**Background**

Survey and maintenance crews at harbours, dams and canals need a machine that drives down a slipway, works on the bottom and drives back out. We sell to them from a catalogue. The product is a tethered, electrically driven tracked chassis for land and water, to which buyers fit their own tools. About 100 a year are wanted. It is a professional machine in the middle of its market: cost matters, but less than recovery from the bottom.

**Goals**

- Carry 300 kg of tools, and climb and descend 30° slopes with them.
- Reach 2.5 km/h.
- Work at 30 m in salt water and silt, sealed to IP68.
- Run continuously under water, and for 15 minutes at full power on land.
- Keep 100 mm of ground clearance on the level when fully loaded, and mount a 100 mm kerb.
- Let a crew change a track on site without removing a drive.
- Take tool frames from above, at points that also lift the empty machine.

**Constraints**

- Mass 120 kg without tools.
- At most 1400 mm long, 1000 mm wide and 700 mm high with its camera, tether excluded.
- Shore supply of 3 x 380 V, rectified ashore; 3 kW of rated drive power.
- The tether is 18 mm across and 50 m long. Its attachment must hold 3000 N straight astern if it snags.
- Carry two open discharge pipes of 160 mm outside diameter, lengthwise, with their mouths at the rear.
- Carry a self-powered action camera on top.
- The maker is a small metal fabrication and machining shop. It can't pay for moulds or press dies of its own at this volume, and it stocks tube, bar and plate in inch sizes.

# The design

## What the slope and the snag ask for

The worst drive case is 435 kg (135 kg estimated for the chassis, plus tools) on 30°. Gravity takes 435 x 9.81 x 0.5 = 2130 N. Rolling resistance of a tenth of the normal load adds 370 N. An eight-tooth sprocket on a 60 mm pitch has a 76.4 mm radius, so each side needs 1250 x 0.0764 = 95 N m.

The other cases are a snagged tether at 3000 N, a stone in a track, 3 bar of water, and a jam at 200 N m, the limit set in the drives.

## Choices that fix the layout

| Question | Chosen | Alternative | Why it loses |
|---|---|---|---|
| Ground contact | Two 150 mm tracks, 682 mm on the ground: 21 kPa loaded | Four wheels | Patches of 100 x 150 mm give 71 kPa, too much for silt |
| Hull | Flooding cage, with only drives, wheel hubs and electronics sealed | Sealed hull | The cage encloses about 0.19 m³; sealed, it would lift 190 kg and float unladen |
| Gear | Right-angle worm, motor lengthwise | In-line gear, motors across | Two 232 mm motors need 464 mm, and there are 410 mm between the bearing barrels |
| Sprocket | Front | Rear | The reducers would stand where the pipes lie |
| Motor interior | Oil at sea pressure | Air behind a shaft seal | That seal would hold 3 bar at 1500 rpm |
| Wheels | Sprung pairs | Fixed axles | One stone would lift a whole side |

## Drives that live in oil

Each 1.5 kW motor gives 9.5 N m. Oil drag takes about 0.3. Through 15:1 at 83 per cent that leaves 9.2 x 15 x 0.83 = 114 N m, against the 95 needed. At 100 rpm the track runs at 2.9 km/h.

A 15:1 worm doesn't lock. Holding the slope takes 81 / 15 = 5.4 N m at the motor, so a 10 N m spring-applied brake sits behind its rear bearing.

The track's pull stays out of the reducer. Two 6205 bearings, 74 mm apart in a barrel, carry the output shaft. The sprocket overhangs the outer one by 63.5 mm, so 1490 N of rated pull puts 1490 x 137.5 / 74 = 2.8 kN on it. That is well inside a 6205's ratings of 14 kN running and 7.8 kN at rest, as is the 4.9 kN of a 200 N m jam.

A 120 ml compensator serves each motor, and a 60 ml one serves each reducer and barrel together.

## Four bogies, kept from rocking freely

Two forked bell cranks cross on each pivot pin and squeeze one horizontal spring between them. A pair therefore shares its load. Each wheel can rise about 34 mm, and four of the eight can drop about 30 mm as their partners rise.

Freely rocking front bogies would be dangerous. The empty chassis has its mass centre about 260 mm high and 116 mm behind the front pivots, so it would go over its nose at atan(116/260) = 24°. The aft crank of each front bogie therefore has a short stop slot that allows 1° of droop, and the spring holds that bogie level.

Freely rocking rear bogies would do the same uphill. With 300 kg of tools centred 600 mm up, the mass centre lies about 495 mm high and 261 mm ahead of the rear pivots. That gives atan(261/495) = 28°, and the rear springs' sinking takes 3° of it. The fore crank of each rear bogie therefore has the short slot too. The loaded hull can then lean back 8° before the cranks meet their stops. Its mass centre is still 343 mm ahead of the rearmost wheels' contact and 512 mm above the ground, measured along and square to the slope, so it goes over at atan(343/512) = 34°.

The pivot pin enters the track beam as a 19.9 mm spigot, 52.1 mm from its load. A loaded front pin takes about 1300 N on the level, so the spigot sees 1300 x 52.1 / 774 = 88 MPa. If the whole machine landed on one pin, the spigot alone would see 4270 x 52.1 / 774 = 287 MPa, above the 205 or so at which 304 yields. The weld round its collar would have to share the bending, and must be sized for that before release.

## Keeping a front-driven track tight

With the sprocket in front, forward drive pulls on both runs at the idler. Its thrust is 1.815 times the track's pull, or 2710 N at rated torque.

A soft spring inside the idler's slider takes up slack. In front of it a recoil spring of 140 N/mm is caged 21 mm short of its free length, at 2940 N. Spring tolerance can use up that 8 per cent of margin, so the nuts must be set by measured force. It then stands still in rated drive and keeps its 15 mm for a stone. The price is a setting: the crew screws the plunger up to the slider with the tools aboard.

A polyethylene rail and one roller carry the top run.

## Load paths in the frame

Tools stand on four uprights, bolted to M8 threads at 484 x 438 mm. Each upright meets its cross tube 44 mm from a track beam, so 300 kg bends that tube to 736 x 44 / 1460 = 22 MPa across its drain holes.

The tether's wire-rope core ends on a clevis near the top of a post. Held by its foot alone, the post would put more than 12 kN on each front M5 U-bolt leg, which yields it. A V-shaped stay therefore ties the top to the rear hoop. The hoop then sees 1430 x 76 / 1733 = 63 MPa.

## What 100 a year allows

Nearly everything the shop makes comes from stock sections, sheet, bar or wire; tracks, reducers, motor cores, connectors and bearings are bought.

| Pieces | Material | Process | What it asks of the shape |
|---|---|---|---|
| Beams, tubes, posts | S355 tube | Saw, drill, weld, powder, cavity wax | Holes to let water in and out |
| Cranks, drive plates, tabs | S355 plate | Laser, weld | Crank bores finished in line after welding |
| Axles, pivot pins, trunnions | 304 | Turn | Standard bar sizes |
| Seal sleeves | 420 | Turn, harden, grind | Separate from the shafts |
| Motor housings, control box | 6061 | Turn, mill, anodise | Bare spots for earthing |
| Wheels, roller, rail | HDPE | Turn or mill | Simple solid shapes |
| Suspension bushes, guide liners | Acetal | Turn or mill | Replaceable |
| Cage | DC01 sheet | Laser, fold, weld; mesh on a turret punch | Straight folds, flat mesh |
| Side plates | 5052 | Laser | Flat |
| Springs | Spring steel; 304 for the slider's | Coil | Closed ends |

## Electronics, cables and hoses

The control box is milled from solid. Its 7.94 mm lid spans 188 mm, so 3 bar gives about 0.4 x 0.3 x 188² / 7.94² = 67 MPa.

The tether hangs slack between its clamp and the box, which keeps the pull off the plug. Each motor has power, encoder and brake leads. Their locking threads are M20, M16 and M14, so none enters another's socket. Oil hoses run from the compensators to the drives.

## Assembly and service

1. Weld, coat and wax the frame.
2. Build, fill and leak-test the drives on the bench.
3. Fit tensioners and rails, slide the finished bogies onto their pins and add the rollers. Then slide the drives in from inside, bolt them and fit the sprockets.
4. Draw the idlers in 38 mm, lay on the tracks, tension them and add the side plates.
5. Fit the box, pipes, compensators, post, leads and hoses.
6. Lower the cage over the frame, then add camera and tether.

To change a track, take off its side plate and wind the idler in. The drive stays put.

## Check against the brief

| Target | Verdict |
|---|---|
| 300 kg on 30° | Torque met, 114 against 95 N m. Grip isn't shown: the slope asks for a friction of tan 30° = 0.58, to be measured on a wet slipway. Stability missed for tools stacked on the roof. With their centre 600 mm up and midway between the mounts, the machine stands to 34° uphill, but downhill it leans 8° forward on its front bogies and goes over its nose at atan(257/500) = 27°. Tools 60 mm further back bring about 30° both ways, which leaves no margin. Before release the tracks must be given a longer run on the ground, which adds mass and makes turning harder; how much longer, and where pivots, idlers and drives then go, has to be worked out. The loaded machine must then pass a tilt test both ways |
| 2.5 km/h | Met, 2.9 |
| 30 m, IP68 | To be tested; rotating seals are rated 10 bar. Salt water is still open: 304 pins and 420 seal sleeves pit in it, so better grades or coatings must be chosen |
| Continuous under water, 15 min on land | To be tested; about 20 min estimated on land, then thermistors cut the power |
| 100 mm clearance, loaded | Met with the tools' weight midway between the four mounts: the front pivots sink about 14 mm, leaving about 120 mm at the nose. To be tested with the weight further forward |
| 100 mm kerb | To be tested; the track rises at 49° in front |
| Track change on site | To be tested |
| Tool and lifting points | Met; lifting puts about 460 N on each front M8, as the mass centre lies forward, or 660 N on one if a rear sling hangs slack; an M8 eye bolt takes 1370 N straight up |
| 120 kg | Missed, about 135 kg estimated, and more with the longer tracks |
| 1400 x 1000 x 700 mm | Met: 1239 with the idlers fully out, 890, and about 600. The longer tracks may add at most 161 to the length |
| 3 kW, 380 V supply | Met aboard, with two 1.5 kW motors on the rectified link; the shore cabinet is still to be designed |
| 3000 N snag | To be tested: post (3000 x 14 / 1460 = 29 MPa), stay (1630 / 44 = 37) and hoop (63) have margin against S355's 355, but the clevis screw's bending must be worked out, and it needs a proof pull |
| Pipes and camera | Met: two 160 mm pipes lie lengthwise, open at the rear, and the camera stands on the roof with its own cell |
| Cost at 100 a year | Not costed |

The extra mass buys the sprung bogies and separate output bearings. Is about 135 kg, plus what the longer tracks add, acceptable to you, or should we give up some of that to save weight? Another weak spot is the idler slider. A jam at the 270 N m that the motors can reach would take it to about 225 MPa, just above the yield of annealed 304. The servo drives are therefore set to give no more than 200 N m at the sprocket, which brings 225 x 200 / 270 = 167 MPa and is still twice what the slope asks. That limit must be proved on a jammed track before release. The model doesn't yet have the longer tracks: its own have only 682 mm on the ground.

design.py (build123d, millimetres) builds the pieces and their assembly, and ends with product, the parts list, where each made piece names the folder of its shop programs. Its other words: bodies: what moves as one, the first standing still; joins: how the copies of a body hold; joints: a tree, each at 0 in the pose drawn; stops: copies that meet at the end of a range; loops: pins that close a linkage; couples: gears, screws, belts and cables; rolls: how it runs on the floor; springs: their two ends; cables: drawn only; order: each copy with the way it comes from, and how far; show: about six seconds of the product at work; along: threaded on before the wire is fixed; bends: pressed aside as the other moves; carries: the load of its use; yearly: how many are made in a year; spec: the ratings, loads, sizes and flows of such a product; drives: what moves each axis; tools: tool points with their payload. Part 1 of 4:

FILE: design.py
"""Tracked underwater chassis: two oil-filled worm drives, paired-wheel suspension and a perforated cage."""
import math

from build123d import *


# x runs across, y forward from the pipe end, z up.
SIDES = {"right": 1, "left": -1}
LOW = (Align.CENTER, Align.CENTER, Align.MIN)
PITCHES = {3: 0.5, 4: 0.7, 5: 0.8, 6: 1, 8: 1.25, 10: 1.5, 12: 1.75, 16: 2}
CLEAR = {3: 3.4, 4: 4.5, 5: 5.5, 6: 6.6, 8: 9, 10: 11, 12: 12.5, 16: 17}
LOOSE = {4: 5.5, 6: 7.5, 8: 10.5}  # holes that meet the welded frame
FINE_PITCHES, PORT_D = {10: 1, 12: 1.5, 16: 1.5, 25: 1.5}, 10  # oil ports and connectors
RIVET_NUT_D, DRAIN, PLUG_PRESS = 6, 6, 0.08
PLATE_2, PLATE_3, PLATE_5, PLATE_6, PLATE_8, PLATE_10 = 2.28, 3.04, 4.76, 6.35, 7.94, 9.53

# Track 150 x 60 x 44 and the wheels inside it, as (y, z)
TRACK_X, TRACK_W, LINKS = 370, 150, 44
PATH_W, EDGE_STEP, CARCASS, LUG_H, HORN_H, MOULD_SEAM = 94, 6, 13, 12, 24, 1.5
WHEEL_R, WHEEL_GAP, WHEEL_FACE, WHEEL_WEB = 71, 23, 45, 37
WHEEL_HOLES, WHEEL_HOLE_D, WHEEL_HOLE_R = 6, 21, 39
WHEEL_Z = WHEEL_R + CARCASS + LUG_H
IDLER, SPROCKET = (-519, 238), (502, 257)
TEETH, CORD_R = 8, 76.4
ROLLER_Y, ROLLER_R, ROLLER_GAP, ROLLER_WEB = 186, 52, 32, 41
ROLLER_HOLE_D, ROLLER_HOLE_R, ROLLER_PILOT, ROLLER_BORE = 15, 32, 2.5, 16
TOP_SLOPE = math.atan2(SPROCKET[1] - IDLER[1], SPROCKET[0] - IDLER[0])
TOP_RUN = IDLER[1] - IDLER[0] * math.tan(TOP_SLOPE) + WHEEL_R / math.cos(TOP_SLOPE)  # the height of its inner face at y = 0
ROLLER_Z = TOP_RUN + ROLLER_Y * math.tan(TOP_SLOPE) - ROLLER_R / math.cos(TOP_SLOPE)

# Wheel hub, from the track's middle plane
HUB_D, HUB_END, HUB_SEAT, HUB_SEAL, HUB_SEAL_W = 50, 22, 3.4, 30, 6

# Suspension: two forked bell cranks mesh on each pivot and squeeze one spring; crank sizes are from the pivot
PIVOTS, PIVOT_Z, REACH = {"rear": -196, "front": 240}, 162, 123
AXLE, AXLE_R, PIVOT_R = (REACH, WHEEL_Z - PIVOT_Z), 31, 23
EYE, EYE_R, EYE_BOSS_D, EYE_D, JOURNAL_D, EYE_FLANGE = (82, 45), 16.5, 26, 22, 15, 1.5
STOP, STOP_D, STOP_TIP, STOP_PLAY = (54, -6), 22, 18, 2
# The aft crank of a front bogie and the fore crank of a rear one cannot droop, which keeps the hull off its nose downhill and off its tail uphill
SWING, CENTRED_SWING = (-15, 15), (-1, 15)
CHEEK, NEAR_CHEEK, CHEEK_GAP = 3.42, 11.3, 2
FAR_CHEEK = NEAR_CHEEK + CHEEK + CHEEK_GAP
WEB_FROM, WEB_TO, WEB_IN, BUFFER_AT, BUFFER_D, BUFFER_H = 22, 120, 4, 53, 20, 25  # along the crank's lower edge
BOSS_D, BOSS_L, BUSH_D, BUSH_FLANGE, PIN_D = 36, 13, 29, 1.85, 25
PIN_COLLAR = FAR_CHEEK + BOSS_L + CHEEK_GAP
TRUNNION, STRUT_ROD, SEAT_NECK, SEAT_FLANGE, STRUT_SWING = 15.875, 10, 9.5, 5.5, (-13.5, 2)
SPRING_L, SPRING_STROKE, SPRING_DROOP, OTHER_CRANK = 2 * (EYE[0] - TRUNNION / 2 - SEAT_NECK - SEAT_FLANGE), 25.5, 3, 11.5
# 108 N/mm: 630 N as drawn, 1400 N and 11 of sink with 300 kg aboard, 3400 N at the end of the stroke. The rod's head ends the cranks' droop together
BOGIE_SPRING = {"outer": 44, "wire": 7.938, "active_coils": 8, "fitted_length": SPRING_L, "free_length": 124}
ROUTE = [(PIVOTS["rear"] - REACH, WHEEL_Z), (PIVOTS["front"] + REACH, WHEEL_Z), SPROCKET, IDLER]

# Tensioner. A soft spring in the slider keeps about 200 N in the track, and takes up 36 of slack as the bogies sink. Under drive the slider
# bears on the plunger, which is screwed up to it with the payload aboard: 6.5 for 300 kg, and then under 2 of track is slack at any torque to 125 N m.
# The recoil spring, 140 N/mm, is caged at 2940 N. Rated torque thrusts the idler with 2710 N, so its whole travel is left for a stone; it ends at 5050 N
TENSION_Z, ANCHOR_Y, RECOIL_L, RECOIL, FOLLOW, ROD_L = 263, 70, 157, 15, 20, 320  # travels and rod length
RECOIL_SPRING = {"outer": 48, "wire": 9.525, "active_coils": 10.5, "fitted_length": RECOIL_L, "free_length": 178}
FOLLOWER_SPRING = {"outer": 18, "wire": 3.2, "active_coils": 32, "fitted_length": 136, "free_length": 185}
SLIDER, SLIDER_Y, SLIDER_L, SLIDER_LAP, NOSE_BUSH_L, NOSE_FLANGE = 25.4, -489, 264, 36, 20, 4
PLUNGER_D, PLUNGER_HEX, PLUNGER_HEAD, PLUNGER_TAP, ROD_IN = 15.9, 23.812, 40, 30, 26
PLUNGER_L = SLIDER_L + NOSE_FLANGE - FOLLOWER_SPRING["fitted_length"]
GUIDE, GUIDE_WALL, GUIDE_R, GUIDE_Y, GUIDE_L = 34.925, 2.1, 4.5, -412, 150
LINER_L, LINER_FLANGE, LINER_BODY, LINER_BORE = 22, 3, GUIDE - 2 * GUIDE_WALL - 0.4, SLIDER + 0.5
SLIDER_STOP = GUIDE_Y + GUIDE_L + LINER_FLANGE + FOLLOW + 3.5 - SLIDER_Y  # an M4 screw's head ends the idler's way out
RAIL_W, RAIL_GAP, RAIL_TOE, RAIL_UNDER, RAIL_SLOT, RAIL_YS = 12.7, 0.5, 16, 292, 10.5, (GUIDE_Y + LINER_L / 2, ANCHOR_Y + 7)

TUBE, WALL, THICK_WALL, TUBE_R = 31.75, 1.6, 3, 3.5
CLEARANCE, BEAM_H, BEAM_WALL, BEAM_R, BEAM_X, BEAM_FROM, BEAM_TO = 140, 50.8, 2.1, 4, 302, -420, 470
DECK = CLEARANCE + BEAM_H
BEAM_IN, BEAM_OUT, DECK_MID = BEAM_X - TUBE / 2, BEAM_X + TUBE / 2, DECK - TUBE / 2
HOOPS, HOOP_X, HOOP_TUBE_Z, SHELF_RAIL_Z = (-180, 258), 242, 494, 374
SADDLE_YS = (-375, 20)
HOOP_IN = HOOP_X - TUBE / 2
GUIDE_POST_Y, TAB_YS, POST_TOP = -393, (18, 390), 286
ARM_YS = (ANCHOR_Y, TAB_YS[1])
POST_YS = (GUIDE_POST_Y, ROLLER_Y, *ARM_YS)
SHELF_ANGLE, CAP_W, CAP_TONGUE = 25.4, 30, 35
BRACE, BRACE_ANGLE = 19.05, 49
CROSSBAR_W = 522
FRONT_BAR_Z = 164  # its top lies 5 under the feet of the reducers, which pass over it

# Side plate, as (y, z)
SKIRT_X, SKIRT_TOP = 422, 285
SKIRT_PAIRS = [(GUIDE_POST_Y, TENSION_Z, 15), *[(y, PIVOT_Z, 15) for y in PIVOTS.values()], *[(y, 275, 30) for y in TAB_YS]]
SKIRT_SLOTS, SLOT_Z, SLOT_L, SLOT_W = ((-315, 14, 32.5), (258, 5, 34)), 232, 31, 7
SKIRT_RING, RING_R, RING_W = (-417, 214), 19, 5

# Cage
SHEET, FOLD_R, CAGE_X, ROOF_Z, CAGE_REAR, CAGE_FRONT, CAGE_LOW, LEG_LOW = 1.52, 2, 265, 520, -518, 600, 195, 160
SEAMS, SEAM_GAP, BORDER, FACET, NOSE_Y, NOSE_Z = (-192, 274), 0.3, 20, 94, 473, 421
IN_X, IN_Z, IN_REAR, IN_FRONT = CAGE_X - SHEET, ROOF_Z - SHEET, CAGE_REAR + SHEET, CAGE_FRONT - SHEET
FOLD_X, FOLD_Z = IN_X - FOLD_R, IN_Z - FOLD_R
NOSE_SLOPE, NOSE_L = math.atan2(IN_Z - NOSE_Z, IN_FRONT - NOSE_Y), math.hypot(IN_Z - NOSE_Z, IN_FRONT - NOSE_Y)
HATCH_Y, HATCH_L, HATCH_W, HATCH_RIM = 122, 230, 80, 22
SEAM_SCREW_ZS, SEAM_SCREW_OFF, LEG_SCREW_X, COWL_SCREW_OFF = (480, 425, 370, 260), 9, 254, 28
COWL_SCREWS = [[(way * HOOP_X, y + out * COWL_SCREW_OFF) for way in (1, -1)] for y, out in zip(HOOPS, (-1, 1))]
CAGE_PLAY, NOSE_LOW, WINDOW_LOW = 3, FRONT_BAR_Z - 15, 212  # a spacer takes up the play between the cage and each crossbar
RIVET_YS, RIVET_Z, RIVET_HOLE = [-146 + 92 * k for k in range(5)], 492, 3.3
MESH_T, MESH_MARGIN = 0.91, 9.5
MESH_PITCH, MESH_HOLE = 12, 10.2
FRONT_MESH_W, FRONT_MESH_H, FRONT_WINDOW_W = 510, 152, 486
FRONT_ROOF_MESH_Y, FRONT_MESH_Z = 372, 330

# Pipes and tether post
PIPE_D, PIPE_WALL, PIPE_X, PIPE_Z, PIPE_Y = 160, 3.2, 127, 275, -521
PIPE_L = 560
SADDLE_ANGLE, SADDLE_WING, SADDLE_L, SADDLE_R = 25, 26, 50, 4
BAND_OFF, BAND_W, BAND_T = -25, 12, 0.7
REAR_BAR_Y, FRONT_BAR_Y = IN_REAR + CAGE_PLAY + TUBE / 2, IN_FRONT - CAGE_PLAY - TUBE / 2
MAST_TOP, U_BOLT_X, U_BOLT_Y, CLEVIS_ZS, CLEVIS_OUT = 499, 25, 19.5, (476, 493), 24
CLEVIS_Y, CLEVIS_D = REAR_BAR_Y - TUBE / 2 - CLEVIS_OUT, 10
STAY_X, STAY_Y, STAY_W = 150, HOOPS[0] - TUBE / 2 - CLEVIS_OUT, 22
# The tether's strength member leaves its jacket at the grip, and ends in an eye on the clevis. It breaks at 8.3 kN, and in the ferrule at 7.5
TETHER_D, ROPE_D, ROPE_L, ROPE_OFF, GRIP_L, FERRULE_AT, FERRULE_L = 18, 4, 106, 12, 12, 28, 16
TETHER_TURN, TETHER_DROP = 48, 14  # from straight astern, and down
ANODE_X, ANODE_Y, ANODE_PITCH = 248, -462, 30
CAN_AT, CAN_Z, CAN_TOP, TAB_EARTH = (191, -222), 356, 76, (22, 42)
# Diameter, distance of the screws from the axis, and place on the tab
CANISTERS = {"Compensator": (40, 31, 0), "Motor compensator": (54, 35, 98)}

# Drive unit. Stock reducer NMRV 063: housing 144 x 174 x 103, its feet 72 from the output axis with holes of 8.5 at 100 x 85;
# hollow shaft 25 H7 x 112, male spigots 80 h8 x 3, M8 on a 95 circle; its servo flange is 130 square, with a recess of 110 and M8 on a 145 circle
CASE_L, CASE_H, CASE_W, CASE_FOOT, FOOT_HOLES, SIDE_FACE = 144, 174, 103, 8, (100, 85), 110
RATIO, REDUCER_X, WORM_UP, REDUCER_HALF, INPUT_OFF = 15, 152, 63, 53, 95
SIDE_SPIGOT, SIDE_SPIGOT_L, SIDE_CIRCLE, SPIGOT_L, BREATHER = 80, 3, 95, 8, (20, 41)
FLANGE_W, FLANGE_SPIGOT, FLANGE_CIRCLE, FLANGE_T = 130, 110, 145, 14
CAN_D, CAN_L, CAN_STEP, CAN_CIRCLE, CAN_SCREWS, CAP_BORE, CAN_WAIST, CAN_COLLAR = 127, 125, 107, 119, 6, 102, 118, 18
STATOR_Z, STACK, WINDING, ROTOR_D, ROTOR_BORE = 41, 70, 15, 62, 32
BULKHEAD_Z, BULKHEAD_T = FLANGE_T + CAN_L, 12
CAP_Z = BULKHEAD_Z + BULKHEAD_T
BRAKE_Z, BRAKE_L, BRAKE_CIRCLE, ENCODER_L, ENCODER_CIRCLE = CAP_Z + SPIGOT_L, 32, 61, 20, 36
CAP_L, CAP_END, WAVE_H, MOTOR_EARTH, CAP_EARTH, CAP_PORT = 81, 10, 1.5, (43, 0), (29, -30), (34, 8)
LEADS = {"power": (-42, 6.5), "encoder": (-12, 6), "brake": (28, 5)}  # height on the motor cap, cable diameter
LEAD_WAYS = [(0, way * LEADS["power"][0]) for way in (1, -1)]  # for the power and thermistor leads, and for the oil
# Connectors as (thread in the wall, across flats, locking thread, plug length, cable diameter); each kind has its own shell, so no plug enters another's socket
CONNECTORS = {"Power": (16, 22, 20, 42, LEADS["power"][1]), "Encoder": (12, 19, 16, 42, LEADS["encoder"][1]), "Brake": (12, 17, 14, 42, LEADS["brake"][1]),
              "Tether": (25, 32, 30, 75, TETHER_D)}
SOCKET_IN, SOCKET_NECK, SOCKET_OUT, PORT_L, UNION_L = 10, 6, 16, 8, 20
BARREL_X = REDUCER_X + REDUCER_HALF
BARREL_FACE, BARREL_L, BARREL_D, BARREL_CIRCLE = BEAM_IN - PLATE_8 - BARREL_X, 127, 70, 104
BARREL_BEARINGS, BARREL_FLANGE, BARREL_FEED, BARREL_DRAIN, SLEEVE_D, SLEEVE_L = (20, 94), 12, 43, 51, 35, 27
HUB_Z = BARREL_BEARINGS[1] + 15 + SLEEVE_L
SPROCKET_Z = TRACK_X - BARREL_X - PLATE_10 / 2
HUB_L, SPROCKET_PILOT, SPROCKET_CIRCLE = 58, 44, 65
# Keys as (width, height, length, depth in the shaft, middle along the shaft, shaft diameter)
KEYS = {"Reducer key": (8, 7, 70, 4, -REDUCER_HALF, 25), "Sprocket key": (8, 7, 50, 4, HUB_Z + 28, 25),
        "Motor key": (6, 6, 32, 3.5, -30, 22), "Brake key": (5, 5, 14, 3, BRAKE_Z + 9, 15)}

# Control box; sizes are from the middle of its underside
BOX_Y, BOX_Z, BOX_W, BOX_L, BOX_H, BOX_WALL, BOX_FLOOR = 35, 386, 220, 270, 68, 16, 10
BOX_FEET = [(x, y) for x in (-102, 102) for y in (-105, 105)]
LID_SCREWS = [(x, y) for x in (-105, 105) for y in (-120, -40, 40, 120)] + [(x, y) for x in (-40, 40) for y in (-130, 130)]
SEAL_OUT, SEAL_W, SEAL_DEPTH, POCKET_R = 4.5, 4, 2.4, 12
SOCKET_Z, SOCKET_YS = 34, {"power": 10, "encoder": 38, "brake": 66}
SERVO_X, SERVO_Y, SERVO_W, SERVO_L, SERVO_H, SERVO_EAR = 41, 0, 76, 92, 30, 51
TERMINAL_Y, TERMINAL_EAR, EARTH_AT, PROBE_AT, BOND_AT, LID_EARTH = -82, 46, (-72, -96), (26, -107), (70, 34), (70, -130)
FUSE_AT, FUSE_POLES, FUSE_D, FUSE_L, FUSE_UP = (74, -86), (-8.5, 8.5), 10.3, 38, 14
BOARD_Y, BOARD_W, BOARD_L, BOARD_T, BOARD_UP = 91, 140, 50, 1.6, 8
BOARD_HOLES = [(x, y) for x in (-65, 0, 65) for y in (-20, 20)]
BOARD_PLUGS = {"tether": (0, -10), "drive": (32, -10), "brake": (62, -3), "probe": (52, 18)}

# Action camera
CAMERA_Y, CAMERA_W, CAMERA_L, CAMERA_H, CAMERA_PIVOT, CAMERA_UP = 295, 50, 26, 41, 25, 9

BEARINGS = {"6004": (20, 42, 12), "6203": (17, 40, 12), "6205": (25, 52, 15)}


# ---------------------------------------------------------------- sketches and features that many pieces share

def ring(circle, count, start=0):
    """Points spaced evenly on a circle of that diameter."""
    turns = [math.radians(start + 360 * k / count) for k in range(count)]
    return [(circle / 2 * math.cos(t), circle / 2 * math.sin(t)) for t in turns]


def mirrored(half):
    """A whole outline from its right half."""
    return half + [(-x, y) for x, y in reversed(half)]


def outline(points):
    """A sketch through corners (x, y), or (x, y, radius) where one is rounded."""
    corners = [p[:2] for p in points]
    if sum(a[0] * b[1] - a[1] * b[0] for a, b in zip(corners, corners[1:] + corners[:1])) < 0:
        corners.reverse()
    with BuildSketch() as sketch:
        Polygon(*corners, align=None)
        for x, y, radius in [p for p in points if len(p) == 3]:
            fillet(sketch.vertices().sort_by_distance((x, y, 0))[0], radius)
    return sketch.sketch


def wrapped(circles):
    """The sketch that a band round circles (x, y, r) encloses, counter-clockwise."""
    pairs = list(zip(circles, circles[1:] + circles[:1]))
    ways = [math.atan2(b[1] - a[1], b[0] - a[0]) - math.acos((a[2] - b[2]) / math.dist(a[:2], b[:2])) for a, b in pairs]
    on = lambda c, t: (c[0] + c[2] * math.cos(t), c[1] + c[2] * math.sin(t))
    with BuildSketch() as sketch:
        with BuildLine():
            for (a, b), way, after in zip(pairs, ways, ways[1:] + ways[:1]):
                Line(on(a, way), on(b, way))
                ThreePointArc(on(b, way), on(b, way + (after - way) % math.tau / 2), on(b, after))
        make_face()
    return sketch.sketch


def half_section(start, outside, inside=(), edge=0.5):
    """The section of a turned piece: steps (diameter, end) from start along z, with its outer corners chamfered."""
    def chain(steps):
        return [p for (d, end), begin in zip(steps, [start] + [s[1] for s in steps]) for p in ((d / 2, begin), (d / 2, end))]
    corners = [Vector(p) for p in chain(outside) + chain(inside or [(0, outside[-1][1])])[::-1]]
    points = []
    for before, here, after in zip(corners[-1:] + corners, corners, corners[1:] + corners[:1]):
        into, out = here - before, after - here
        if edge and here.X > 0 and into.cross(out).Z > 0 and min(into.length, out.length) > 2.2 * edge:
            points += [here - into.normalized() * edge, here + out.normalized() * edge]
        else:
            points.append(here)
    return Plane.XZ * outline([(p.X, p.Y) for p in points])


def groove(root, mouth, start, width):
    """Cuts a ring groove between two diameters."""
    revolve(Plane.XZ * outline([(root / 2, start), (mouth / 2, start), (mouth / 2, start + width), (root / 2, start + width)]), mode=Mode.SUBTRACT)


def seal_groove(spigot, middle):
    """The groove for a 2.5 O-ring on a spigot."""
    groove(spigot - 4, spigot + 1, middle - 1.65, 3.3)


def holes(plane, spots, d, depth):
    """Cuts holes into the face that the plane lies on."""
    with Locations(*[plane * Pos(x, y, -depth) for x, y in spots]):
        Cylinder(d / 2, depth, align=LOW, mode=Mode.SUBTRACT)


def tapped(plane, spots, d, depth):
    """Blind threads, each with its core hole two pitches deeper."""
    holes(plane, spots, d, depth)
    holes(plane, spots, round(d - PITCHES[d] + 0.01, 1), depth + 2 * PITCHES[d])


def top(z):
    return Plane.XY.offset(z)


def under(z):
    return Plane((0, 0, z), x_dir=(1, 0, 0), z_dir=(0, 0, -1))


def tube_section(w=TUBE, h=TUBE, wall=WALL, r=TUBE_R):
    with BuildSketch() as sketch:
        RectangleRounded(w, h, r)
        RectangleRounded(w - 2 * wall, h - 2 * wall, r - wall, mode=Mode.SUBTRACT)
    return sketch.sketch


def keyseat(name):
    """Cuts a shaft's pocket for that key, on its +x side."""
    w, h, length, depth, middle, d = KEYS[name]
    with BuildSketch(Plane((d / 2 - depth, 0, middle), x_dir=(0, 0, 1), z_dir=(1, 0, 0))) as sketch:
        SlotOverall(length, w)
    extrude(sketch.sketch, h, mode=Mode.SUBTRACT)


def keyway_reach(name):
    w, h, length, depth, middle, d = KEYS[name]
    return d / 2 - depth + h + 0.3


def keyway(name, start, length):
    """Cuts a hub's slot for that key."""
    with Locations((0, 0, start)):
        Box(keyway_reach(name), KEYS[name][0], length, align=(Align.MIN, Align.CENTER, Align.MIN), mode=Mode.SUBTRACT)


# ---------------------------------------------------------------- frame

def make_track_beam():
    with BuildPart() as part:
        extrude(tube_section(h=BEAM_H, wall=BEAM_WALL, r=BEAM_R), BEAM_TO - BEAM_FROM)
        side, high = Plane.YZ.offset(TUBE / 2), PIVOT_Z - CLEARANCE - BEAM_H / 2
        holes(side, [(high, y - BEAM_FROM) for y in PIVOTS.values()], 20, TUBE)
        holes(side, [(high + STOP[1], y + way * STOP[0] - BEAM_FROM) for y in PIVOTS.values() for way in (1, -1)], STOP_D, TUBE)
        holes(Plane.XZ.offset(BEAM_H / 2), [(0, y - BEAM_FROM) for y in POST_YS], DRAIN, BEAM_H)  # the posts drain through the beam
    return part.part


def vented_tube(length):
    """Two holes in its underside let it flood and drain."""
    with BuildPart() as part:
        extrude(tube_section(), length)
        holes(Plane.XZ.offset(TUBE / 2), [(0, 30), (0, length - 30)], DRAIN, TUBE / 2)
    return part.part


def make_cross_tube():
    """The uprights and braces drain through it."""
    underside = Plane.XZ.offset(TUBE / 2)
    with BuildPart() as part:
        extrude(tube_section(), 2 * BEAM_IN)
        holes(underside, [(0, BEAM_IN + side * HOOP_X) for side in SIDES.values()], DRAIN, TUBE)
    return part.part


def make_hoop_tube():
    return vented_tube(2 * HOOP_IN)


def make_shelf_rail():
    return vented_tube(HOOPS[1] - HOOPS[0] - TUBE)


def make_rear_crossbar():
    with BuildPart() as part:
        extrude(tube_section(), CROSSBAR_W)
        holes(Plane((-TUBE / 2, 0, CROSSBAR_W / 2), x_dir=(0, 0, 1), z_dir=(-1, 0, 0)), [(LEG_SCREW_X, 0), (-LEG_SCREW_X, 0)], RIVET_NUT_D, WALL + 1)
    return part.part


def make_front_crossbar():
    half = BEAM_IN - PLATE_8
    with BuildPart() as part:
        add(vented_tube(2 * half))
        holes(Plane.YZ.offset(TUBE / 2), [(0, half + LEG_SCREW_X), (0, half - LEG_SCREW_X)], RIVET_NUT_D, WALL + 1)
    return part.part


def make_rear_rail():
    start = REAR_BAR_Y + TUBE / 2
    with BuildPart() as part:
        add(vented_tube(SADDLE_YS[0] - TUBE / 2 - start))
        holes(Plane.ZX.offset(TUBE / 2), [(ANODE_Y - start + k * ANODE_PITCH, 0) for k in (0, 1)], RIVET_NUT_D, WALL + 1)
    return part.part


def make_upright():
    with BuildPart() as part:
        extrude(tube_section(), IN_Z - PLATE_8 - DECK)
        holes(Plane.YZ.offset(TUBE / 2), [(0, HOOP_TUBE_Z - DECK - TUBE)], DRAIN, TUBE)  # vent
    return part.part


def make_upright_cap():
    """Its M8 takes a roof screw, a foot of the payload or an eye bolt; its tongue takes a cowl's screw."""
    with BuildPart() as part:
        extrude(outline(mirrored([(CAP_W / 2, -CAP_W / 2), (CAP_W / 2, CAP_W / 2), (CAP_W / 4, CAP_TONGUE)])), PLATE_8)
        fillet(part.edges().filter_by(Axis.Z), 3)
        holes(top(PLATE_8), [(0, 0)], 8, PLATE_8)
        holes(top(PLATE_8), [(0, COWL_SCREW_OFF)], 4, PLATE_8)
    return part.part


BRACE_L = (HOOPS[0] - TUBE / 2 - SADDLE_YS[0]) / math.cos(math.radians(BRACE_ANGLE))


def make_brace():
    with BuildPart() as part:
        extrude(top(-BRACE) * tube_section(BRACE, BRACE, 1.5, 3), BRACE_L + 2 * BRACE)
        split(bisect_by=Plane.XY.rotated((90 - BRACE_ANGLE, 0, 0)), keep=Keep.TOP)
        split(bisect_by=Plane((0, 0, BRACE_L), z_dir=Plane.XY.rotated((-BRACE_ANGLE, 0, 0)).z_dir), keep=Keep.BOTTOM)
        holes(Plane.YZ.offset(BRACE / 2), [(0, 40), (0, BRACE_L - 75)], DRAIN, BRACE)
    return part.part


def make_shelf_bar():
    with BuildPart() as part:
        extrude(outline([(0, 0), (SHELF_ANGLE, 0), (SHELF_ANGLE, 3), (3, 3), (3, SHELF_ANGLE), (0, SHELF_ANGLE)]), 2 * HOOP_IN)
        holes(Plane.XZ, [(15, HOOP_IN + x) for x, y in BOX_FEET[::2]], LOOSE[6], 3)
    return part.part


def make_post():
    with BuildPart() as part:
        extrude(tube_section(wall=THICK_WALL), POST_TOP - DECK)
        holes(Plane.YZ.offset(TUBE / 2), [(0, ROLLER_Z - DECK)], 15, TUBE)  # takes the roller's axle, or vents an arm
    return part.part


def make_guide_arm():
    length = TRACK_X - GUIDE / 2 - BEAM_OUT
    with BuildPart() as part:
        extrude(tube_section(wall=THICK_WALL), length)
        holes(Plane.XZ.offset(TUBE / 2), [(0, length / 2)], DRAIN, TUBE / 2)
    return part.part


def make_guide_tube():
    with BuildPart() as part:
        extrude(tube_section(GUIDE, GUIDE, GUIDE_WALL, GUIDE_R), GUIDE_L)
        holes(Plane.ZX.offset(GUIDE / 2), [(LINER_L / 2, 0), (GUIDE_L - LINER_L / 2, 0)], 4, GUIDE / 2)  # for the screws that lock the liners
    return part.part


def make_guide_liner():
    """z = 0 is the guide's end."""
    with BuildPart() as part:
        with BuildSketch():
            RectangleRounded(GUIDE, GUIDE, GUIDE_R)
        extrude(amount=-LINER_FLANGE)
        with BuildSketch():
            RectangleRounded(LINER_BODY, LINER_BODY, 3)
        extrude(amount=LINER_L)
        with BuildSketch():
            RectangleRounded(LINER_BORE, LINER_BORE, TUBE_R)
        extrude(amount=LINER_L, both=True, mode=Mode.SUBTRACT)
        holes(Plane.ZX.offset(GUIDE / 2), [(LINER_L / 2, 0)], CLEAR[4], GUIDE / 2)
    return part.part


def make_plate_arm():
    with BuildPart() as part:
        extrude(tube_section(wall=THICK_WALL), SKIRT_X - PLATE_10 - BEAM_OUT)
        holes(Plane.YZ.offset(TUBE / 2), [(0, TRACK_X - BEAM_OUT)], CLEAR[16], TUBE)  # the rear arm anchors the tension rod
        holes(Plane.ZX.offset(TUBE / 2), [(TRACK_X - BEAM_OUT, way * (RAIL_YS[1] - ANCHOR_Y)) for way in (1, -1)], 4, THICK_WALL)  # either takes the slide rail
    return part.part


def make_arm_tab():
    y, z, apart = SKIRT_PAIRS[-1]
    with BuildPart() as part:
        with BuildSketch():
            RectangleRounded(50, 42, 5)
        extrude(amount=PLATE_10)
        holes(top(PLATE_10), [(way * apart / 2, z - TENSION_Z) for way in (1, -1)], 6, PLATE_10)
    return part.part


def make_anchor_tab():
    """x = y = 0 is the rear arm's axis; it reaches back past the recoil spring to the side plate's screws."""
    y, z, apart = SKIRT_PAIRS[-2]
    half, end, under_screws = 21, y - ANCHOR_Y - apart / 2 - 9, z - TENSION_Z - 9
    with BuildPart() as part:
        extrude(outline([(half, -half, 5), (half, half, 5), (end, half, 5), (end, under_screws, 5), (-2 * half, under_screws, 10), (-half, -half, 5)]), PLATE_10)
        holes(top(PLATE_10), [(y - ANCHOR_Y + way * apart / 2, z - TENSION_Z) for way in (1, -1)], 6, PLATE_10)
    return part.part


def make_slide_rail():
    """The top run slides on it, between its two rows of horns, which so stay 6 clear of guide and recoil spring. Its corners are (y, z)."""
    crest = lambda y: (y, TOP_RUN + y * math.tan(TOP_SLOPE) - RAIL_GAP, 50)
    (rear, front), guide, arm = RAIL_YS, TENSION_Z + GUIDE / 2, TENSION_Z + TUBE / 2
    arch = lambda start, low, end, other: [(start, low), (start, RAIL_UNDER, 4), (end, RAIL_UNDER, 4), (end, other)]
    feet = [(GUIDE_Y, guide), *arch(rear + 20, guide, rear + 90, guide), *arch(rear + 110, guide, front - 20, arm), (front + 11, arm)]
    ridge = [(front + 11, arm + RAIL_TOE, 2), (front - 9, arm + RAIL_TOE, 4), crest(front - 45), crest(rear + 40), (rear + 8, guide + RAIL_TOE, 4), (GUIDE_Y, guide + RAIL_TOE, 2)]
    with BuildPart() as part:
        extrude(outline(feet + ridge), RAIL_W / 2, both=True)
        holes(Plane.ZX.offset(guide + RAIL_TOE), [(0, rear)], CLEAR[4], RAIL_TOE)
        with BuildSketch(Plane.XZ.offset(-arm)):
            with Locations((front, 0)):
                SlotOverall(RAIL_SLOT, CLEAR[4])  # lets the polyethylene grow with the heat
        extrude(amount=-RAIL_TOE, mode=Mode.SUBTRACT)
    return part.part


def make_standoff():
    length = SKIRT_X - TRACK_X - GUIDE / 2
    with BuildPart() as part:
        revolve(half_section(0, [(PIN_D, length)]))
        tapped(top(length), ring(SKIRT_PAIRS[0][2], 2), 6, 12)
    return part.part


def make_pivot_pin():
    """z = 0 lies in the track's middle plane."""
    end = SKIRT_X - TRACK_X
    with BuildPart() as part:
        revolve(half_section(BEAM_IN - TRACK_X + 0.5, [(19.9, BEAM_OUT - TRACK_X), (31, -PIN_COLLAR), (PIN_D - 0.08, end)]))
        groove(23.9, PIN_D, PIN_COLLAR, 1.3)  # DIN 471 circlip 25
        tapped(top(end), ring(SKIRT_PAIRS[1][2], 2), 6, 12)
    return part.part


def make_stop_pin():
    with BuildPart() as part:
        revolve(half_section(BEAM_IN - TRACK_X + 0.5, [(STOP_D - 0.1, -HUB_END - 2), (STOP_TIP, HUB_END)]))
    return part.part


def make_roller_axle():
    pilot = BEAM_OUT - TRACK_X - ROLLER_PILOT
    with BuildPart() as part:
        revolve(half_section(pilot, [(14.9, pilot + ROLLER_PILOT), (27, -ROLLER_WEB - 0.3), (ROLLER_BORE - 0.3, ROLLER_WEB + 0.3)]))
        tapped(top(ROLLER_WEB + 0.3), [(0, 0)], 8, 13)
        tapped(under(pilot), [(0, 0)], 8, 17)
    return part.part


def make_post_sleeve():  # keeps the axle's screw from crushing the post
    with BuildPart() as part:
        revolve(half_section(-1, [(14.9, TUBE - ROLLER_PILOT - 0.2)], [(CLEAR[8], TUBE - ROLLER_PILOT - 0.2)]))
    return part.part


def make_drive_plate():
    """x = y = 0 is the sprocket's axis."""
    low, toe, front = CLEARANCE + 8 - SPROCKET[1], FRONT_BAR_Z - TUBE / 2 - 5 - SPROCKET[1], CAGE_FRONT + 4 - SPROCKET[0]
    with BuildPart() as part:
        extrude(outline([(-92, low, 6), (40, low, 10), (55, toe, 10), (front, toe, 6), (front, -55, 20), (58, 66, 40), (-60, 66, 40), (-92, -60, 20)]), PLATE_8)
        extrude(outline([(-18, low + 14, 10), (52, low + 14, 10), (52, -56, 10), (-18, -56, 10)]), PLATE_8, mode=Mode.SUBTRACT)
        holes(top(PLATE_8), [(0, 0)], BARREL_D + 0.4, PLATE_8)
        holes(top(PLATE_8), ring(BARREL_CIRCLE, 4, 45), CLEAR[8], PLATE_8)
    return part.part


def saddle_line(depth):
    """Right half of the saddle's V, that far below its upper face; z = 0 is the top of the cross tube."""
    turn = math.radians(SADDLE_ANGLE)
    corner = (PIPE_D / 2 - (PIPE_Z - DECK - PLATE_3) * math.cos(turn)) / math.sin(turn)
    tip = (corner + SADDLE_WING * math.cos(turn) + depth * math.sin(turn), PLATE_3 + SADDLE_WING * math.sin(turn) - depth * math.cos(turn))
    return [(corner + depth * math.tan(turn / 2), PLATE_3 - depth, SADDLE_R + depth), tip]


def make_pipe_saddle():
    half = saddle_line(PLATE_3) + saddle_line(0)[::-1]
    with BuildPart() as part:
        extrude(outline(half + [(-p[0], *p[1:]) for p in reversed(half)]), SADDLE_L)
    return part.part


def make_canister_tab():
    """x = y = 0 lies under the reducer's compensator."""
    out, middle = HOOP_IN - CAN_AT[0], HOOPS[0] - CAN_AT[1]
    screws = [(0, y + way * ears) for d, ears, y in CANISTERS.values() for way in (-1, 1)]
    start, end = screws[0][1] - 9, screws[-1][1] + 9
    with BuildPart() as part:
        extrude(outline([(-12, start, 5), (12, start, 5), (out, middle - 20), (out, middle + 20), (12, end, 5), (-12, end, 5)]), PLATE_5)
        holes(top(PLATE_5), screws, 5, PLATE_5)
        holes(top(PLATE_5), [TAB_EARTH], 4, PLATE_5)
    return part.part


# ---------------------------------------------------------------- running gear; x forward, y up, z = 0 in the track's middle plane

def crank_cheek(swing):
    """One of a crank's two plates; the slot for the stop pin ends that swing."""
    radius, angle = math.hypot(*STOP), math.degrees(math.atan2(STOP[1], STOP[0]))
    play = math.degrees(STOP_PLAY / radius)
    with BuildPart() as part:
        with BuildSketch() as sketch:
            add(wrapped([(0, 0, PIVOT_R), (*AXLE, AXLE_R), (EYE[0] - EYE_R + 2, PIVOT_R - 10, 10)]))
            add(wrapped([(EYE[0] + 2, -15, EYE_R - 1), (*EYE, EYE_R)]))
            for corner in ((EYE[0] - EYE_R, PIVOT_R), (EYE[0] + EYE_R, -4)):
                fillet(sketch.vertices().sort_by_distance((*corner, 0))[0], 4)
            SlotArc(Edge.make_circle(radius, start_angle=angle - swing[1] + play, end_angle=angle - swing[0] - play), STOP_TIP + 2 * STOP_PLAY,
                    mode=Mode.SUBTRACT)
        extrude(amount=CHEEK)
        for spot, d in (((0, 0), BOSS_D + 0.2), (AXLE, HUB_D + 0.2), (EYE, EYE_BOSS_D + 0.2), ((82, -38), 28)):
            holes(top(CHEEK), [spot], d, CHEEK)
    return part.part


def make_bell_crank():
    return crank_cheek(SWING)


def make_centring_crank():
    return crank_cheek(CENTRED_SWING)


def make_crank_web():  # closes the two cheeks into a channel and carries the buffer
    with BuildPart() as part:
        with Locations(((WEB_FROM + WEB_TO) / 2, 0)):
            Box(WEB_TO - WEB_FROM, NEAR_CHEEK + FAR_CHEEK, PLATE_3, align=LOW)
        holes(top(PLATE_3), [(BUFFER_AT, 0)], CLEAR[6], PLATE_3)
    return part.part


def make_bump_buffer():
    with BuildPart() as part:
        revolve(half_section(-12, [(6, 0), (BUFFER_D, BUFFER_H)]))
    return part.part


def make_crank_boss():
    with BuildPart() as part:
        revolve(half_section(0, [(BOSS_D, BOSS_L)], [(BUSH_D, BOSS_L)], 0.4))
    return part.part


def make_pivot_bush():
    with BuildPart() as part:
        revolve(half_section(-BUSH_FLANGE, [(BOSS_D, 0), (BUSH_D + 0.1, BOSS_L)], [(PIN_D + 0.2, BOSS_L)], 0.4))  # the bore closes by 0.1 as it is pressed in
    return part.part


def make_eye_boss():
    with BuildPart() as part:
        revolve(half_section(0, [(EYE_BOSS_D, BOSS_L)], [(EYE_D, BOSS_L)], 0.4))
    return part.part


def make_eye_bush():  # each takes half of the spring's force: 3.6 MPa with 300 kg aboard, 6.5 on the climb, 8.7 at the end of the stroke
    with BuildPart() as part:
        revolve(half_section(-EYE_FLANGE, [(EYE_BOSS_D, 0), (EYE_D + 0.1, BOSS_L)], [(JOURNAL_D + 0.15, BOSS_L)], 0.3))
    return part.part


def make_wheel_hub():
    with BuildPart() as part:
        revolve(half_section(-HUB_END, [(HUB_D, HUB_END)], [(BEARINGS["6004"][1], HUB_END)]))
        for start in (-HUB_SEAT, HUB_SEAT - 1.85):
            groove(44.5, 41, start, 1.85)  # DIN 472 circlip 42; the two lie between the bearings
    return part.part


def make_wheel_axle():
    """The hub is pumped full of grease through it, so that depth finds no air to squeeze; the caps' screws shut the way."""
    end = WHEEL_WEB - 0.3
    with BuildPart() as part:
        revolve(half_section(-end, [(20, -HUB_SEAT), (25, HUB_SEAT), (20, end)]))
        tapped(top(end), [(0, 0)], 8, 16)
        tapped(under(-end), [(0, 0)], 8, 16)
        holes(top(end), [(0, 0)], 6.8, 2 * end)
        holes(Plane.ZX.offset(13), [(0, 0)], 4, 26)
    return part.part


def make_wheel_sleeve():  # the hub's seal runs on it
    """z = 0 is the bearing's inner ring."""
    length = WHEEL_GAP - HUB_SEAT - BEARINGS["6004"][2]
    with BuildPart() as part:
        revolve(Plane.XZ * outline([(10.03, 0), (13, 0), (HUB_SEAL / 2, 1.2), (HUB_SEAL / 2, length - 0.8), (HUB_SEAL / 2 - 0.4, length), (10.03, length)]))
    return part.part


def dish(radius, web):
    """Cuts the recess that leaves a wheel its rim."""
    revolve(Plane.XZ * outline([(0, web), (radius - 12, web), (radius - 8, math.copysign(WHEEL_FACE, web)), (0, math.copysign(WHEEL_FACE, web))]),
            mode=Mode.SUBTRACT)


def make_wheel_disc():
    with BuildPart() as part:
        revolve(half_section(WHEEL_GAP, [(2 * WHEEL_R, WHEEL_FACE)], [(19.92, WHEEL_FACE)], 0))
        chamfer(part.edges().filter_by(GeomType.CIRCLE).group_by(SortBy.RADIUS)[-1], 2)
        dish(WHEEL_R, WHEEL_WEB)
        chamfer(part.edges().filter_by(GeomType.CIRCLE).group_by(SortBy.RADIUS)[0], 0.6)
        holes(top(WHEEL_WEB), ring(2 * WHEEL_HOLE_R, WHEEL_HOLES), WHEEL_HOLE_D, WHEEL_WEB - WHEEL_GAP)
    return part.part


def make_wheel_cap():
    with BuildPart() as part:
        revolve(half_section(0, [(27, 8)], [(CLEAR[8], 3), (14.5, 8)], 0))
        chamfer(part.edges().filter_by(GeomType.CIRCLE).group_by(SortBy.RADIUS)[-1].sort_by(Axis.Z)[-1], 1.5)
    return part.part


def make_return_roller():
    """It bears only the top run, and turns straight on its axle, with the water as its lubricant."""
    with BuildPart() as part:
        revolve(half_section(-WHEEL_FACE, [(2 * ROLLER_R, WHEEL_FACE)], [(ROLLER_BORE, WHEEL_FACE)], 0))
        chamfer(part.edges().filter_by(GeomType.CIRCLE).group_by(SortBy.RADIUS)[-1], 2)
        groove(38, 2 * ROLLER_R, -ROLLER_GAP, 2 * ROLLER_GAP)
        for way in (1, -1):
            dish(ROLLER_R + 2, way * ROLLER_WEB)
        chamfer(part.edges().filter_by(GeomType.CIRCLE).group_by(SortBy.RADIUS)[0], 0.6)
        holes(top(ROLLER_WEB), ring(2 * ROLLER_HOLE_R, WHEEL_HOLES), ROLLER_HOLE_D, 2 * ROLLER_WEB)
    return part.part


CLIP_Z, CLIP_W = NEAR_CHEEK + BOSS_L + EYE_FLANGE + 0.15, 1.35
TRUNNION_W = 2 * NEAR_CHEEK - 0.4


def trunnion(bore):
    """A journal at each end; the block passes through a crank's eye before the bushes go in."""
    with BuildPart() as part:
        with BuildSketch(Plane.XY):
            RectangleRounded(TRUNNION, TRUNNION, 1)
        extrude(amount=TRUNNION_W / 2, both=True)
        revolve(half_section(-CLIP_Z - 4, [(JOURNAL_D - 0.08, CLIP_Z + 4)]))
        for start in (-CLIP_Z - CLIP_W, CLIP_Z):
            groove(12, JOURNAL_D, start, CLIP_W)  # DIN 6799 clip 12
        holes(Plane.YZ.offset(TRUNNION / 2), [(0, 0)], bore, TRUNNION)
    return part.part


def make_fixed_trunnion():
    return trunnion(STRUT_ROD)


def make_sliding_trunnion():
    return trunnion(STRUT_ROD + 0.5)


def coil_bore(spring):
    return spring["outer"] - 2 * spring["wire"]


def make_spring_seat():
    end = (SPRING_L - SPRING_STROKE) / 2
    with BuildPart() as part:
        revolve(half_section(-SEAT_FLANGE - SEAT_NECK, [(20, -SEAT_FLANGE), (BOGIE_SPRING["outer"], 0), (round(coil_bore(BOGIE_SPRING) - 1), 14), (22, end)],
                             [(STRUT_ROD + 0.2, end)]))
    return part.part


def make_recoil_seat():
    end = (RECOIL_L - RECOIL) / 2
    with BuildPart() as part:
        revolve(half_section(-SEAT_FLANGE, [(RECOIL_SPRING["outer"], 0), (round(coil_bore(RECOIL_SPRING) - 1), end)], [(16.5, end)]))
    return part.part


def coil(spring):
    length = spring["fitted_length"]
    with BuildPart() as part:
        revolve(half_section(0, [(spring["outer"], length)], [(coil_bore(spring), length)], 0))
    return part.part


def make_bogie_spring():
    return coil(BOGIE_SPRING)


def make_recoil_spring():
    return coil(RECOIL_SPRING)


def make_follower_spring():
    return coil(FOLLOWER_SPRING)


def make_idler_plate():
    with BuildPart() as part:
        extrude(wrapped([(0, 0, 33), (SLIDER_Y + SLIDER_LAP - IDLER[0] - 8, TENSION_Z - IDLER[1], 8)]), CHEEK)
        holes(top(CHEEK), [(0, 0)], HUB_D + 0.2, CHEEK)
    return part.part


def make_slider():
    with BuildPart() as part:
        extrude(tube_section(SLIDER, SLIDER, THICK_WALL), SLIDER_L)
        holes(Plane.ZX.offset(SLIDER / 2), [(SLIDER_STOP, 0)], 4, SLIDER / 2)
        holes(Plane.XZ.offset(SLIDER / 2), [(0, 12)], DRAIN, SLIDER / 2)
    return part.part


def make_slider_cap():  # seats the follower spring
    with BuildPart() as part:
        with BuildSketch():
            RectangleRounded(SLIDER - 3, SLIDER - 3, 2)
        extrude(amount=PLATE_3)
    return part.part


def make_nose_bush():
    """z = 0 is the slider's end; the tip of the stop screw locks it. Its bronze flange takes the idler's thrust, at 14 MPa rated and 24 at the drives' limit."""
    with BuildPart() as part:
        revolve(half_section(-NOSE_BUSH_L, [(SLIDER - 2 * THICK_WALL - 0.3, 0), (28, NOSE_FLANGE)], [(PLUNGER_D + 0.2, NOSE_FLANGE)], 0.3))
        holes(Plane.ZX.offset(SLIDER / 2), [(SLIDER_STOP - SLIDER_L, 0)], CLEAR[4], SLIDER / 2)
    return part.part


def make_tension_plunger():
    """z = 0 is the shoulder that the nose bush bears on. Its head is the adjuster on the tension rod."""
    with BuildPart() as part:
        revolve(half_section(-PLUNGER_L, [(PLUNGER_D, 0)], edge=0))
        chamfer(part.edges().group_by(Axis.Z)[0], 0.4)
        hexagon(PLUNGER_HEX, 0, PLUNGER_HEAD)
        tapped(top(PLUNGER_HEAD), [(0, 0)], 16, PLUNGER_TAP)
    return part.part


def headings():
    return [math.atan2(b[1] - a[1], b[0] - a[0]) for a, b in zip(ROUTE, ROUTE[1:] + ROUTE[:1])]


def on_track(links):
    """The place on the wheel path that many links past the sprocket's first tooth: x along the track, y inward."""
    ways, lengths = headings(), [math.dist(a, b) for a, b in zip(ROUTE, ROUTE[1:] + ROUTE[:1])]
    left = links % LINKS * (sum(lengths) + math.tau * CORD_R) / LINKS
    for k in (2, 3, 0, 1):
        arc = (ways[k] - ways[k - 1]) % math.tau * CORD_R
        if left <= arc + lengths[k]:
            return Pos(*ROUTE[k]) * Rot(Z=math.degrees(ways[k - 1] + min(left, arc) / CORD_R)) * Pos(max(left - arc, 0), -WHEEL_R)
        left -= arc + lengths[k]


def make_track():
    """Rubber track with staggered lugs outside, the mould's seam along its middle, two rows of guide horns inside, and windows for the sprocket."""
    loop = lambda out: wrapped([(*p, WHEEL_R + out) for p in ROUTE])
    lug_top = [(-19, 13), (9, 13), (9, 19), (4, 25), (13, 67), (1, 67), (-9, 25), (-19, 19)]
    teeth = []
    for way in (1, -1):
        with BuildPart() as lug:
            extrude(Plane.XZ.offset(CARCASS + LUG_H) * outline([(x, way * z) for x, z in lug_top]), -LUG_H - 4, taper=-24)
        with BuildPart() as horn:
            with Locations((0, -2, way * 15)):
                Wedge(26, HORN_H + 2, 12, 9, 4, 17, 8, align=(Align.CENTER, Align.MIN, Align.CENTER))
        teeth += [on_track(k + 0.5 + way / 4) * lug.part for k in range(LINKS)] + [on_track(k + 0.5) * horn.part for k in range(LINKS)]
    with BuildPart() as part:
        extrude(loop(CARCASS), TRACK_W / 2, both=True)
        extrude(loop(EDGE_STEP), TRACK_W / 2, both=True, mode=Mode.SUBTRACT)
        extrude(loop(EDGE_STEP + 1), PATH_W / 2, both=True)
        extrude(loop(0), PATH_W / 2, both=True, mode=Mode.SUBTRACT)
        extrude(loop(CARCASS + MOULD_SEAM).cut(loop(EDGE_STEP)), MOULD_SEAM / 2, both=True)
        add(teeth)
        extrude(loop(CARCASS + LUG_H), TRACK_W, both=True, mode=Mode.INTERSECT)
        with Locations(*[on_track(k) * Pos(0, -CARCASS / 2 - 4) for k in range(LINKS)]):
            Box(34, CARCASS + 20, 15, mode=Mode.SUBTRACT)
    return part.part


def make_side_plate():
    scallops = [(488, 160, 6), (415, 163, 60), (368, 176, 60), (300, 126, 70), (214, 126, 70), (128, 190, 72), (26, 106, 68),
                (-78, 190, 72), (-160, 126, 70), (-246, 126, 70), (-330, 192, 85), (-420, 162, 10), (-464, 198, 6), (-464, 253, 6), (-388, SKIRT_TOP, 15)]
    with BuildPart() as part:
        with BuildSketch():
            add(outline(scallops + [(446, SKIRT_TOP, 8)]))
            with Locations((178, 307)):
                Circle(56, mode=Mode.SUBTRACT)
            with Locations(*[(first + k * pitch, SLOT_Z) for first, count, pitch in SKIRT_SLOTS for k in range(count)]):
                SlotOverall(SLOT_L, SLOT_W, rotation=90, mode=Mode.SUBTRACT)
            for start in (25, 205):
                SlotArc(Edge.make_circle(RING_R, Plane((*SKIRT_RING, 0)), start, start + 130), RING_W, mode=Mode.SUBTRACT)
        extrude(amount=PLATE_3)
        holes(top(PLATE_3), [(y + way * apart / 2, z) for y, z, apart in SKIRT_PAIRS for way in (1, -1)], LOOSE[6], PLATE_3)
    return part.part


# ---------------------------------------------------------------- output end of a drive

# Takes the reducer's spigot, and an O-ring 80 x 1.5 that seals on the face round it
SIDE_RECESS = [(SIDE_SPIGOT + 3.8, 1.15), (SIDE_SPIGOT + 0.05, SIDE_SPIGOT_L + 0.5)]


def make_bearing_barrel():
    """Its open bearings and inner seal run in compensated oil, which comes in on top and is drained below."""
    with BuildPart() as part:
        revolve(half_section(0, [(115, 10), (BARREL_D, BARREL_FACE - BARREL_FLANGE), (126, BARREL_FACE), (BARREL_D, BARREL_L)],
                             SIDE_RECESS + [(45, BARREL_BEARINGS[0]), (52, BARREL_L)], 0.8))
        groove(55, 51, BARREL_BEARINGS[1] + 15, 2.15)  # DIN 472 circlip 52
        holes(top(10), ring(SIDE_CIRCLE, 4), CLEAR[8], 10)
        holes(top(BARREL_FACE), ring(SIDE_CIRCLE, 4), 14, BARREL_FLANGE)  # lets the reducer's screws and their driver pass
        holes(top(BARREL_FACE), ring(BARREL_CIRCLE, 4, 45), 8, BARREL_FLANGE)
        holes(Plane.ZX.offset(BARREL_D / 2), [(BARREL_FEED, 0)], PORT_D, BARREL_D / 2)
        holes(Plane.XZ.offset(BARREL_D / 2), [(0, BARREL_DRAIN)], PORT_D, BARREL_D / 2)
    return part.part


def make_reducer_cover():
    with BuildPart() as part:
        revolve(half_section(0, [(113, 10)], SIDE_RECESS + [(0, 10)], 0.8))
        holes(top(10), ring(SIDE_CIRCLE, 4), CLEAR[8], 10)
    return part.part

def make_output_shaft():
    first, second = BARREL_BEARINGS
    end = HUB_Z + HUB_L - 1
    with BuildPart() as part:
        revolve(half_section(-REDUCER_HALF - 42, [(24.96, first - 2), (25, first + 15), (31, second), (25, second + 15), (24.96, end)], edge=0.8))
        keyseat("Reducer key")
        keyseat("Sprocket key")
        tapped(top(end), [(0, 0)], 10, 22)
    return part.part


def make_seal_sleeve():
    with BuildPart() as part:
        revolve(half_section(0, [(SLEEVE_D, SLEEVE_L)], [(25.1, SLEEVE_L)], 1))
        groove(29, 25, SLEEVE_L / 2 - 1.65, 3.3)  # its O-ring keeps water from creeping along the shaft
    return part.part


def make_sprocket_hub():
    end = HUB_Z + HUB_L
    with BuildPart() as part:
        revolve(half_section(HUB_Z, [(SPROCKET_PILOT, SPROCKET_Z - 11), (81, SPROCKET_Z), (SPROCKET_PILOT - 0.15, end)], [(25, end)]))
        keyway("Sprocket key", HUB_Z, HUB_L)
        holes(top(SPROCKET_Z), ring(SPROCKET_CIRCLE, 4, 45), 8, 11)
    return part.part


def make_sprocket():
    with BuildPart() as part:
        with BuildSketch():
            Circle(WHEEL_R)
            with PolarLocations(0, TEETH):
                add(outline([(64, -15), (76, -11.5, 20), (86, -5, 3), (86, 5, 3), (76, 11.5, 20), (64, 15)]))
        extrude(amount=PLATE_10)
        holes(top(PLATE_10), [(0, 0)], SPROCKET_PILOT, PLATE_10)
        holes(top(PLATE_10), ring(SPROCKET_CIRCLE, 4, 45), CLEAR[8], PLATE_10)
        holes(top(PLATE_10), ring(110, TEETH), 22, PLATE_10)  # mud holes
    return part.part


def make_shaft_washer():
    with BuildPart() as part:
        revolve(half_section(0, [(37, 5)], [(CLEAR[10], 5)]))
    return part.part


BREATHER_FACE = Plane((BREATHER[0], WORM_UP + BREATHER[1], 0), x_dir=(1, 0, 0), z_dir=(0, 1, 0))


def make_reducer_case():
    """With its own seals on hollow shaft and worm. x forward, y up, z along the hollow shaft."""
    worm, half = Plane((0, WORM_UP, 0), x_dir=(0, 0, 1), z_dir=(-1, 0, 0)), REDUCER_HALF + SIDE_SPIGOT_L
    middle = (CASE_H - CASE_L) / 2
    with BuildPart() as part:
        with Locations((0, middle)):
            Box(CASE_L, CASE_H, CASE_W)
        fillet(part.edges().filter_by(Axis.Z), 6)
        with BuildSketch(top(CASE_W / 2), top(-CASE_W / 2)):
            with Locations((0, middle)):
                RectangleRounded(CASE_L - 2 * CASE_FOOT, CASE_H - 2 * CASE_FOOT, 4)
        extrude(amount=15, both=True, mode=Mode.SUBTRACT)  # the pockets that leave its feet
        with Locations(*[(0, WORM_UP + up) for up in (2, 16)]):
            Box(CASE_L - CASE_FOOT, 3, CASE_W - 10)  # cooling ribs
        Cylinder(SIDE_FACE / 2, 2 * REDUCER_HALF)
        Cylinder(SIDE_SPIGOT / 2, 2 * half)
        for face in (Plane.XZ.offset(CASE_L / 2), Plane.XZ.offset(CASE_L / 2 - CASE_H + CASE_FOOT), Plane((CASE_L / 2, 0, 0), x_dir=(0, 1, 0), z_dir=(1, 0, 0))):
            holes(face, [(u * FOOT_HOLES[0] / 2, v * FOOT_HOLES[1] / 2) for u in (1, -1) for v in (1, -1)], 8.5, CASE_FOOT)
        with Locations(worm * Pos(Z=-CASE_L / 2 - 2)):
            Cylinder(26, 4, align=LOW)  # the worm's end cap
        with Locations(worm * Pos(Z=CASE_L / 2)):
            Cylinder(48, INPUT_OFF - CASE_L / 2, align=LOW)
        with BuildSketch(worm.offset(INPUT_OFF - 14)):
            RectangleRounded(FLANGE_W, FLANGE_W, 14)
        extrude(amount=14)
        with Locations(BREATHER_FACE.offset(-10)):
            Cylinder(8, 10, align=LOW)  # the breather's boss
        with BuildSketch(Plane((CASE_L / 2, 0, 0), z_dir=(1, 0, 0))):
            RegularPolygon(8, 6)  # oil plug
        extrude(amount=5)
        Cylinder(55, 36, mode=Mode.SUBTRACT)
        Cylinder(20.05, 2 * half, mode=Mode.SUBTRACT)
        for face in (top(REDUCER_HALF), under(-REDUCER_HALF)):
            holes(face, ring(SIDE_CIRCLE, 4), 8, 18)
        mouth = worm.offset(INPUT_OFF)
        for d, depth in ((FLANGE_SPIGOT, SPIGOT_L + 1), (36.1, 50), (25.1, INPUT_OFF + 60)):
            holes(mouth, [(0, 0)], d, depth)
        holes(worm.offset(45), [(0, 0)], 56, 90)
        holes(BREATHER_FACE, [(0, 0)], PORT_D, 16)
        holes(mouth, ring(FLANGE_CIRCLE, 4, 45), 8, 14)
    return part.part


def make_worm_wheel():
    half = REDUCER_HALF + SIDE_SPIGOT_L
    with BuildPart() as part:
        revolve(half_section(-half, [(40, -13), (100, 13), (40, half)], [(25, half)]))
        keyway("Reducer key", -half, 2 * half)
    return part.part


def make_worm():
    """In the motor's coordinates."""
    with BuildPart() as part:
        revolve(half_section(-INPUT_OFF - 58, [(25, -139.95), (44, -133), (25, -57), (44, -50.05), (36, -10)], [(0, -53), (22, -10)]))
        keyway("Motor key", -53, 43)
    return part.part


# ---------------------------------------------------------------- motor

FRONT_BEARING, REAR_BEARING = FLANGE_T + SPIGOT_L - 15, BULKHEAD_Z - SPIGOT_L


def make_motor_flange():
    end = FLANGE_T + SPIGOT_L
    with BuildPart() as part:
        revolve(half_section(-SPIGOT_L, [(FLANGE_SPIGOT - 0.06, 0), (164, FLANGE_T), (FLANGE_SPIGOT - 0.06, end)], [(45, FRONT_BEARING), (52, end)], 0.8))
        Box(FLANGE_W, FLANGE_W, 4 * end, mode=Mode.INTERSECT)
        seal_groove(FLANGE_SPIGOT, -SPIGOT_L / 2)
        seal_groove(FLANGE_SPIGOT, FLANGE_T + SPIGOT_L / 2)
        holes(under(0), ring(FLANGE_CIRCLE, 4, 45), CLEAR[8], FLANGE_T)
        holes(under(0), ring(CAN_CIRCLE, CAN_SCREWS, 15), CLEAR[4], FLANGE_T)
        holes(under(0), ring(CAN_CIRCLE, CAN_SCREWS, 15), 7.6, 5)
        holes(top(end), [(0, 36), (0, -36)], 8, end + SPIGOT_L)  # oil ways
    return part.part


def make_motor_can():
    with BuildPart() as part:
        revolve(half_section(FLANGE_T, [(CAN_D - 0.6, BULKHEAD_Z)], [(FLANGE_SPIGOT, STATOR_Z + STACK), (CAN_STEP, BULKHEAD_Z)], 0.6))
        groove(CAN_WAIST, CAN_D, FLANGE_T + CAN_COLLAR, CAN_L - 2 * CAN_COLLAR)  # leaves a collar at each end for the screws
        tapped(under(FLANGE_T), ring(CAN_CIRCLE, CAN_SCREWS, 15), 4, 13)
        tapped(top(BULKHEAD_Z), ring(CAN_CIRCLE, CAN_SCREWS), 4, 12)
    return part.part


def make_motor_bulkhead():
    seat = REAR_BEARING + BEARINGS["6203"][2]
    with BuildPart() as part:
        revolve(half_section(REAR_BEARING, [(CAN_STEP - 0.06, BULKHEAD_Z), (CAN_D - 0.6, CAP_Z), (CAP_BORE - 0.06, BRAKE_Z)],
                             [(40, seat + WAVE_H), (30, BRAKE_Z)], 0.6))
        seal_groove(CAN_STEP, BULKHEAD_Z - SPIGOT_L / 2)
        seal_groove(CAP_BORE, CAP_Z + SPIGOT_L / 2)
        holes(top(CAP_Z), ring(CAN_CIRCLE, CAN_SCREWS), CLEAR[4], BULKHEAD_T)
        holes(top(BRAKE_Z), LEAD_WAYS, 9, BRAKE_Z - REAR_BEARING)
        tapped(top(BRAKE_Z), [MOTOR_EARTH], 4, 6)
        tapped(top(BRAKE_Z), ring(BRAKE_CIRCLE, 3, 30), 4, 10)
    return part.part


def make_motor_cap():
    with BuildPart() as part:
        revolve(half_section(0, [(CAN_D - 0.6, 8), (110, CAP_L)], [(CAP_BORE, CAP_L - CAP_END), (0, CAP_L)], 0.8))
        holes(top(8), ring(CAN_CIRCLE, CAN_SCREWS), CLEAR[4], 8)
        for lead, (high, d) in LEADS.items():
            holes(top(CAP_L), [(0, high)], CONNECTORS[lead.capitalize()][0], CAP_END)
        holes(top(CAP_L), mirrored([CAP_PORT]), PORT_D, CAP_END)  # oil hose and bleed plug
        tapped(under(CAP_L - CAP_END), [(CAP_EARTH[0], -CAP_EARTH[1])], 4, 6)
    return part.part
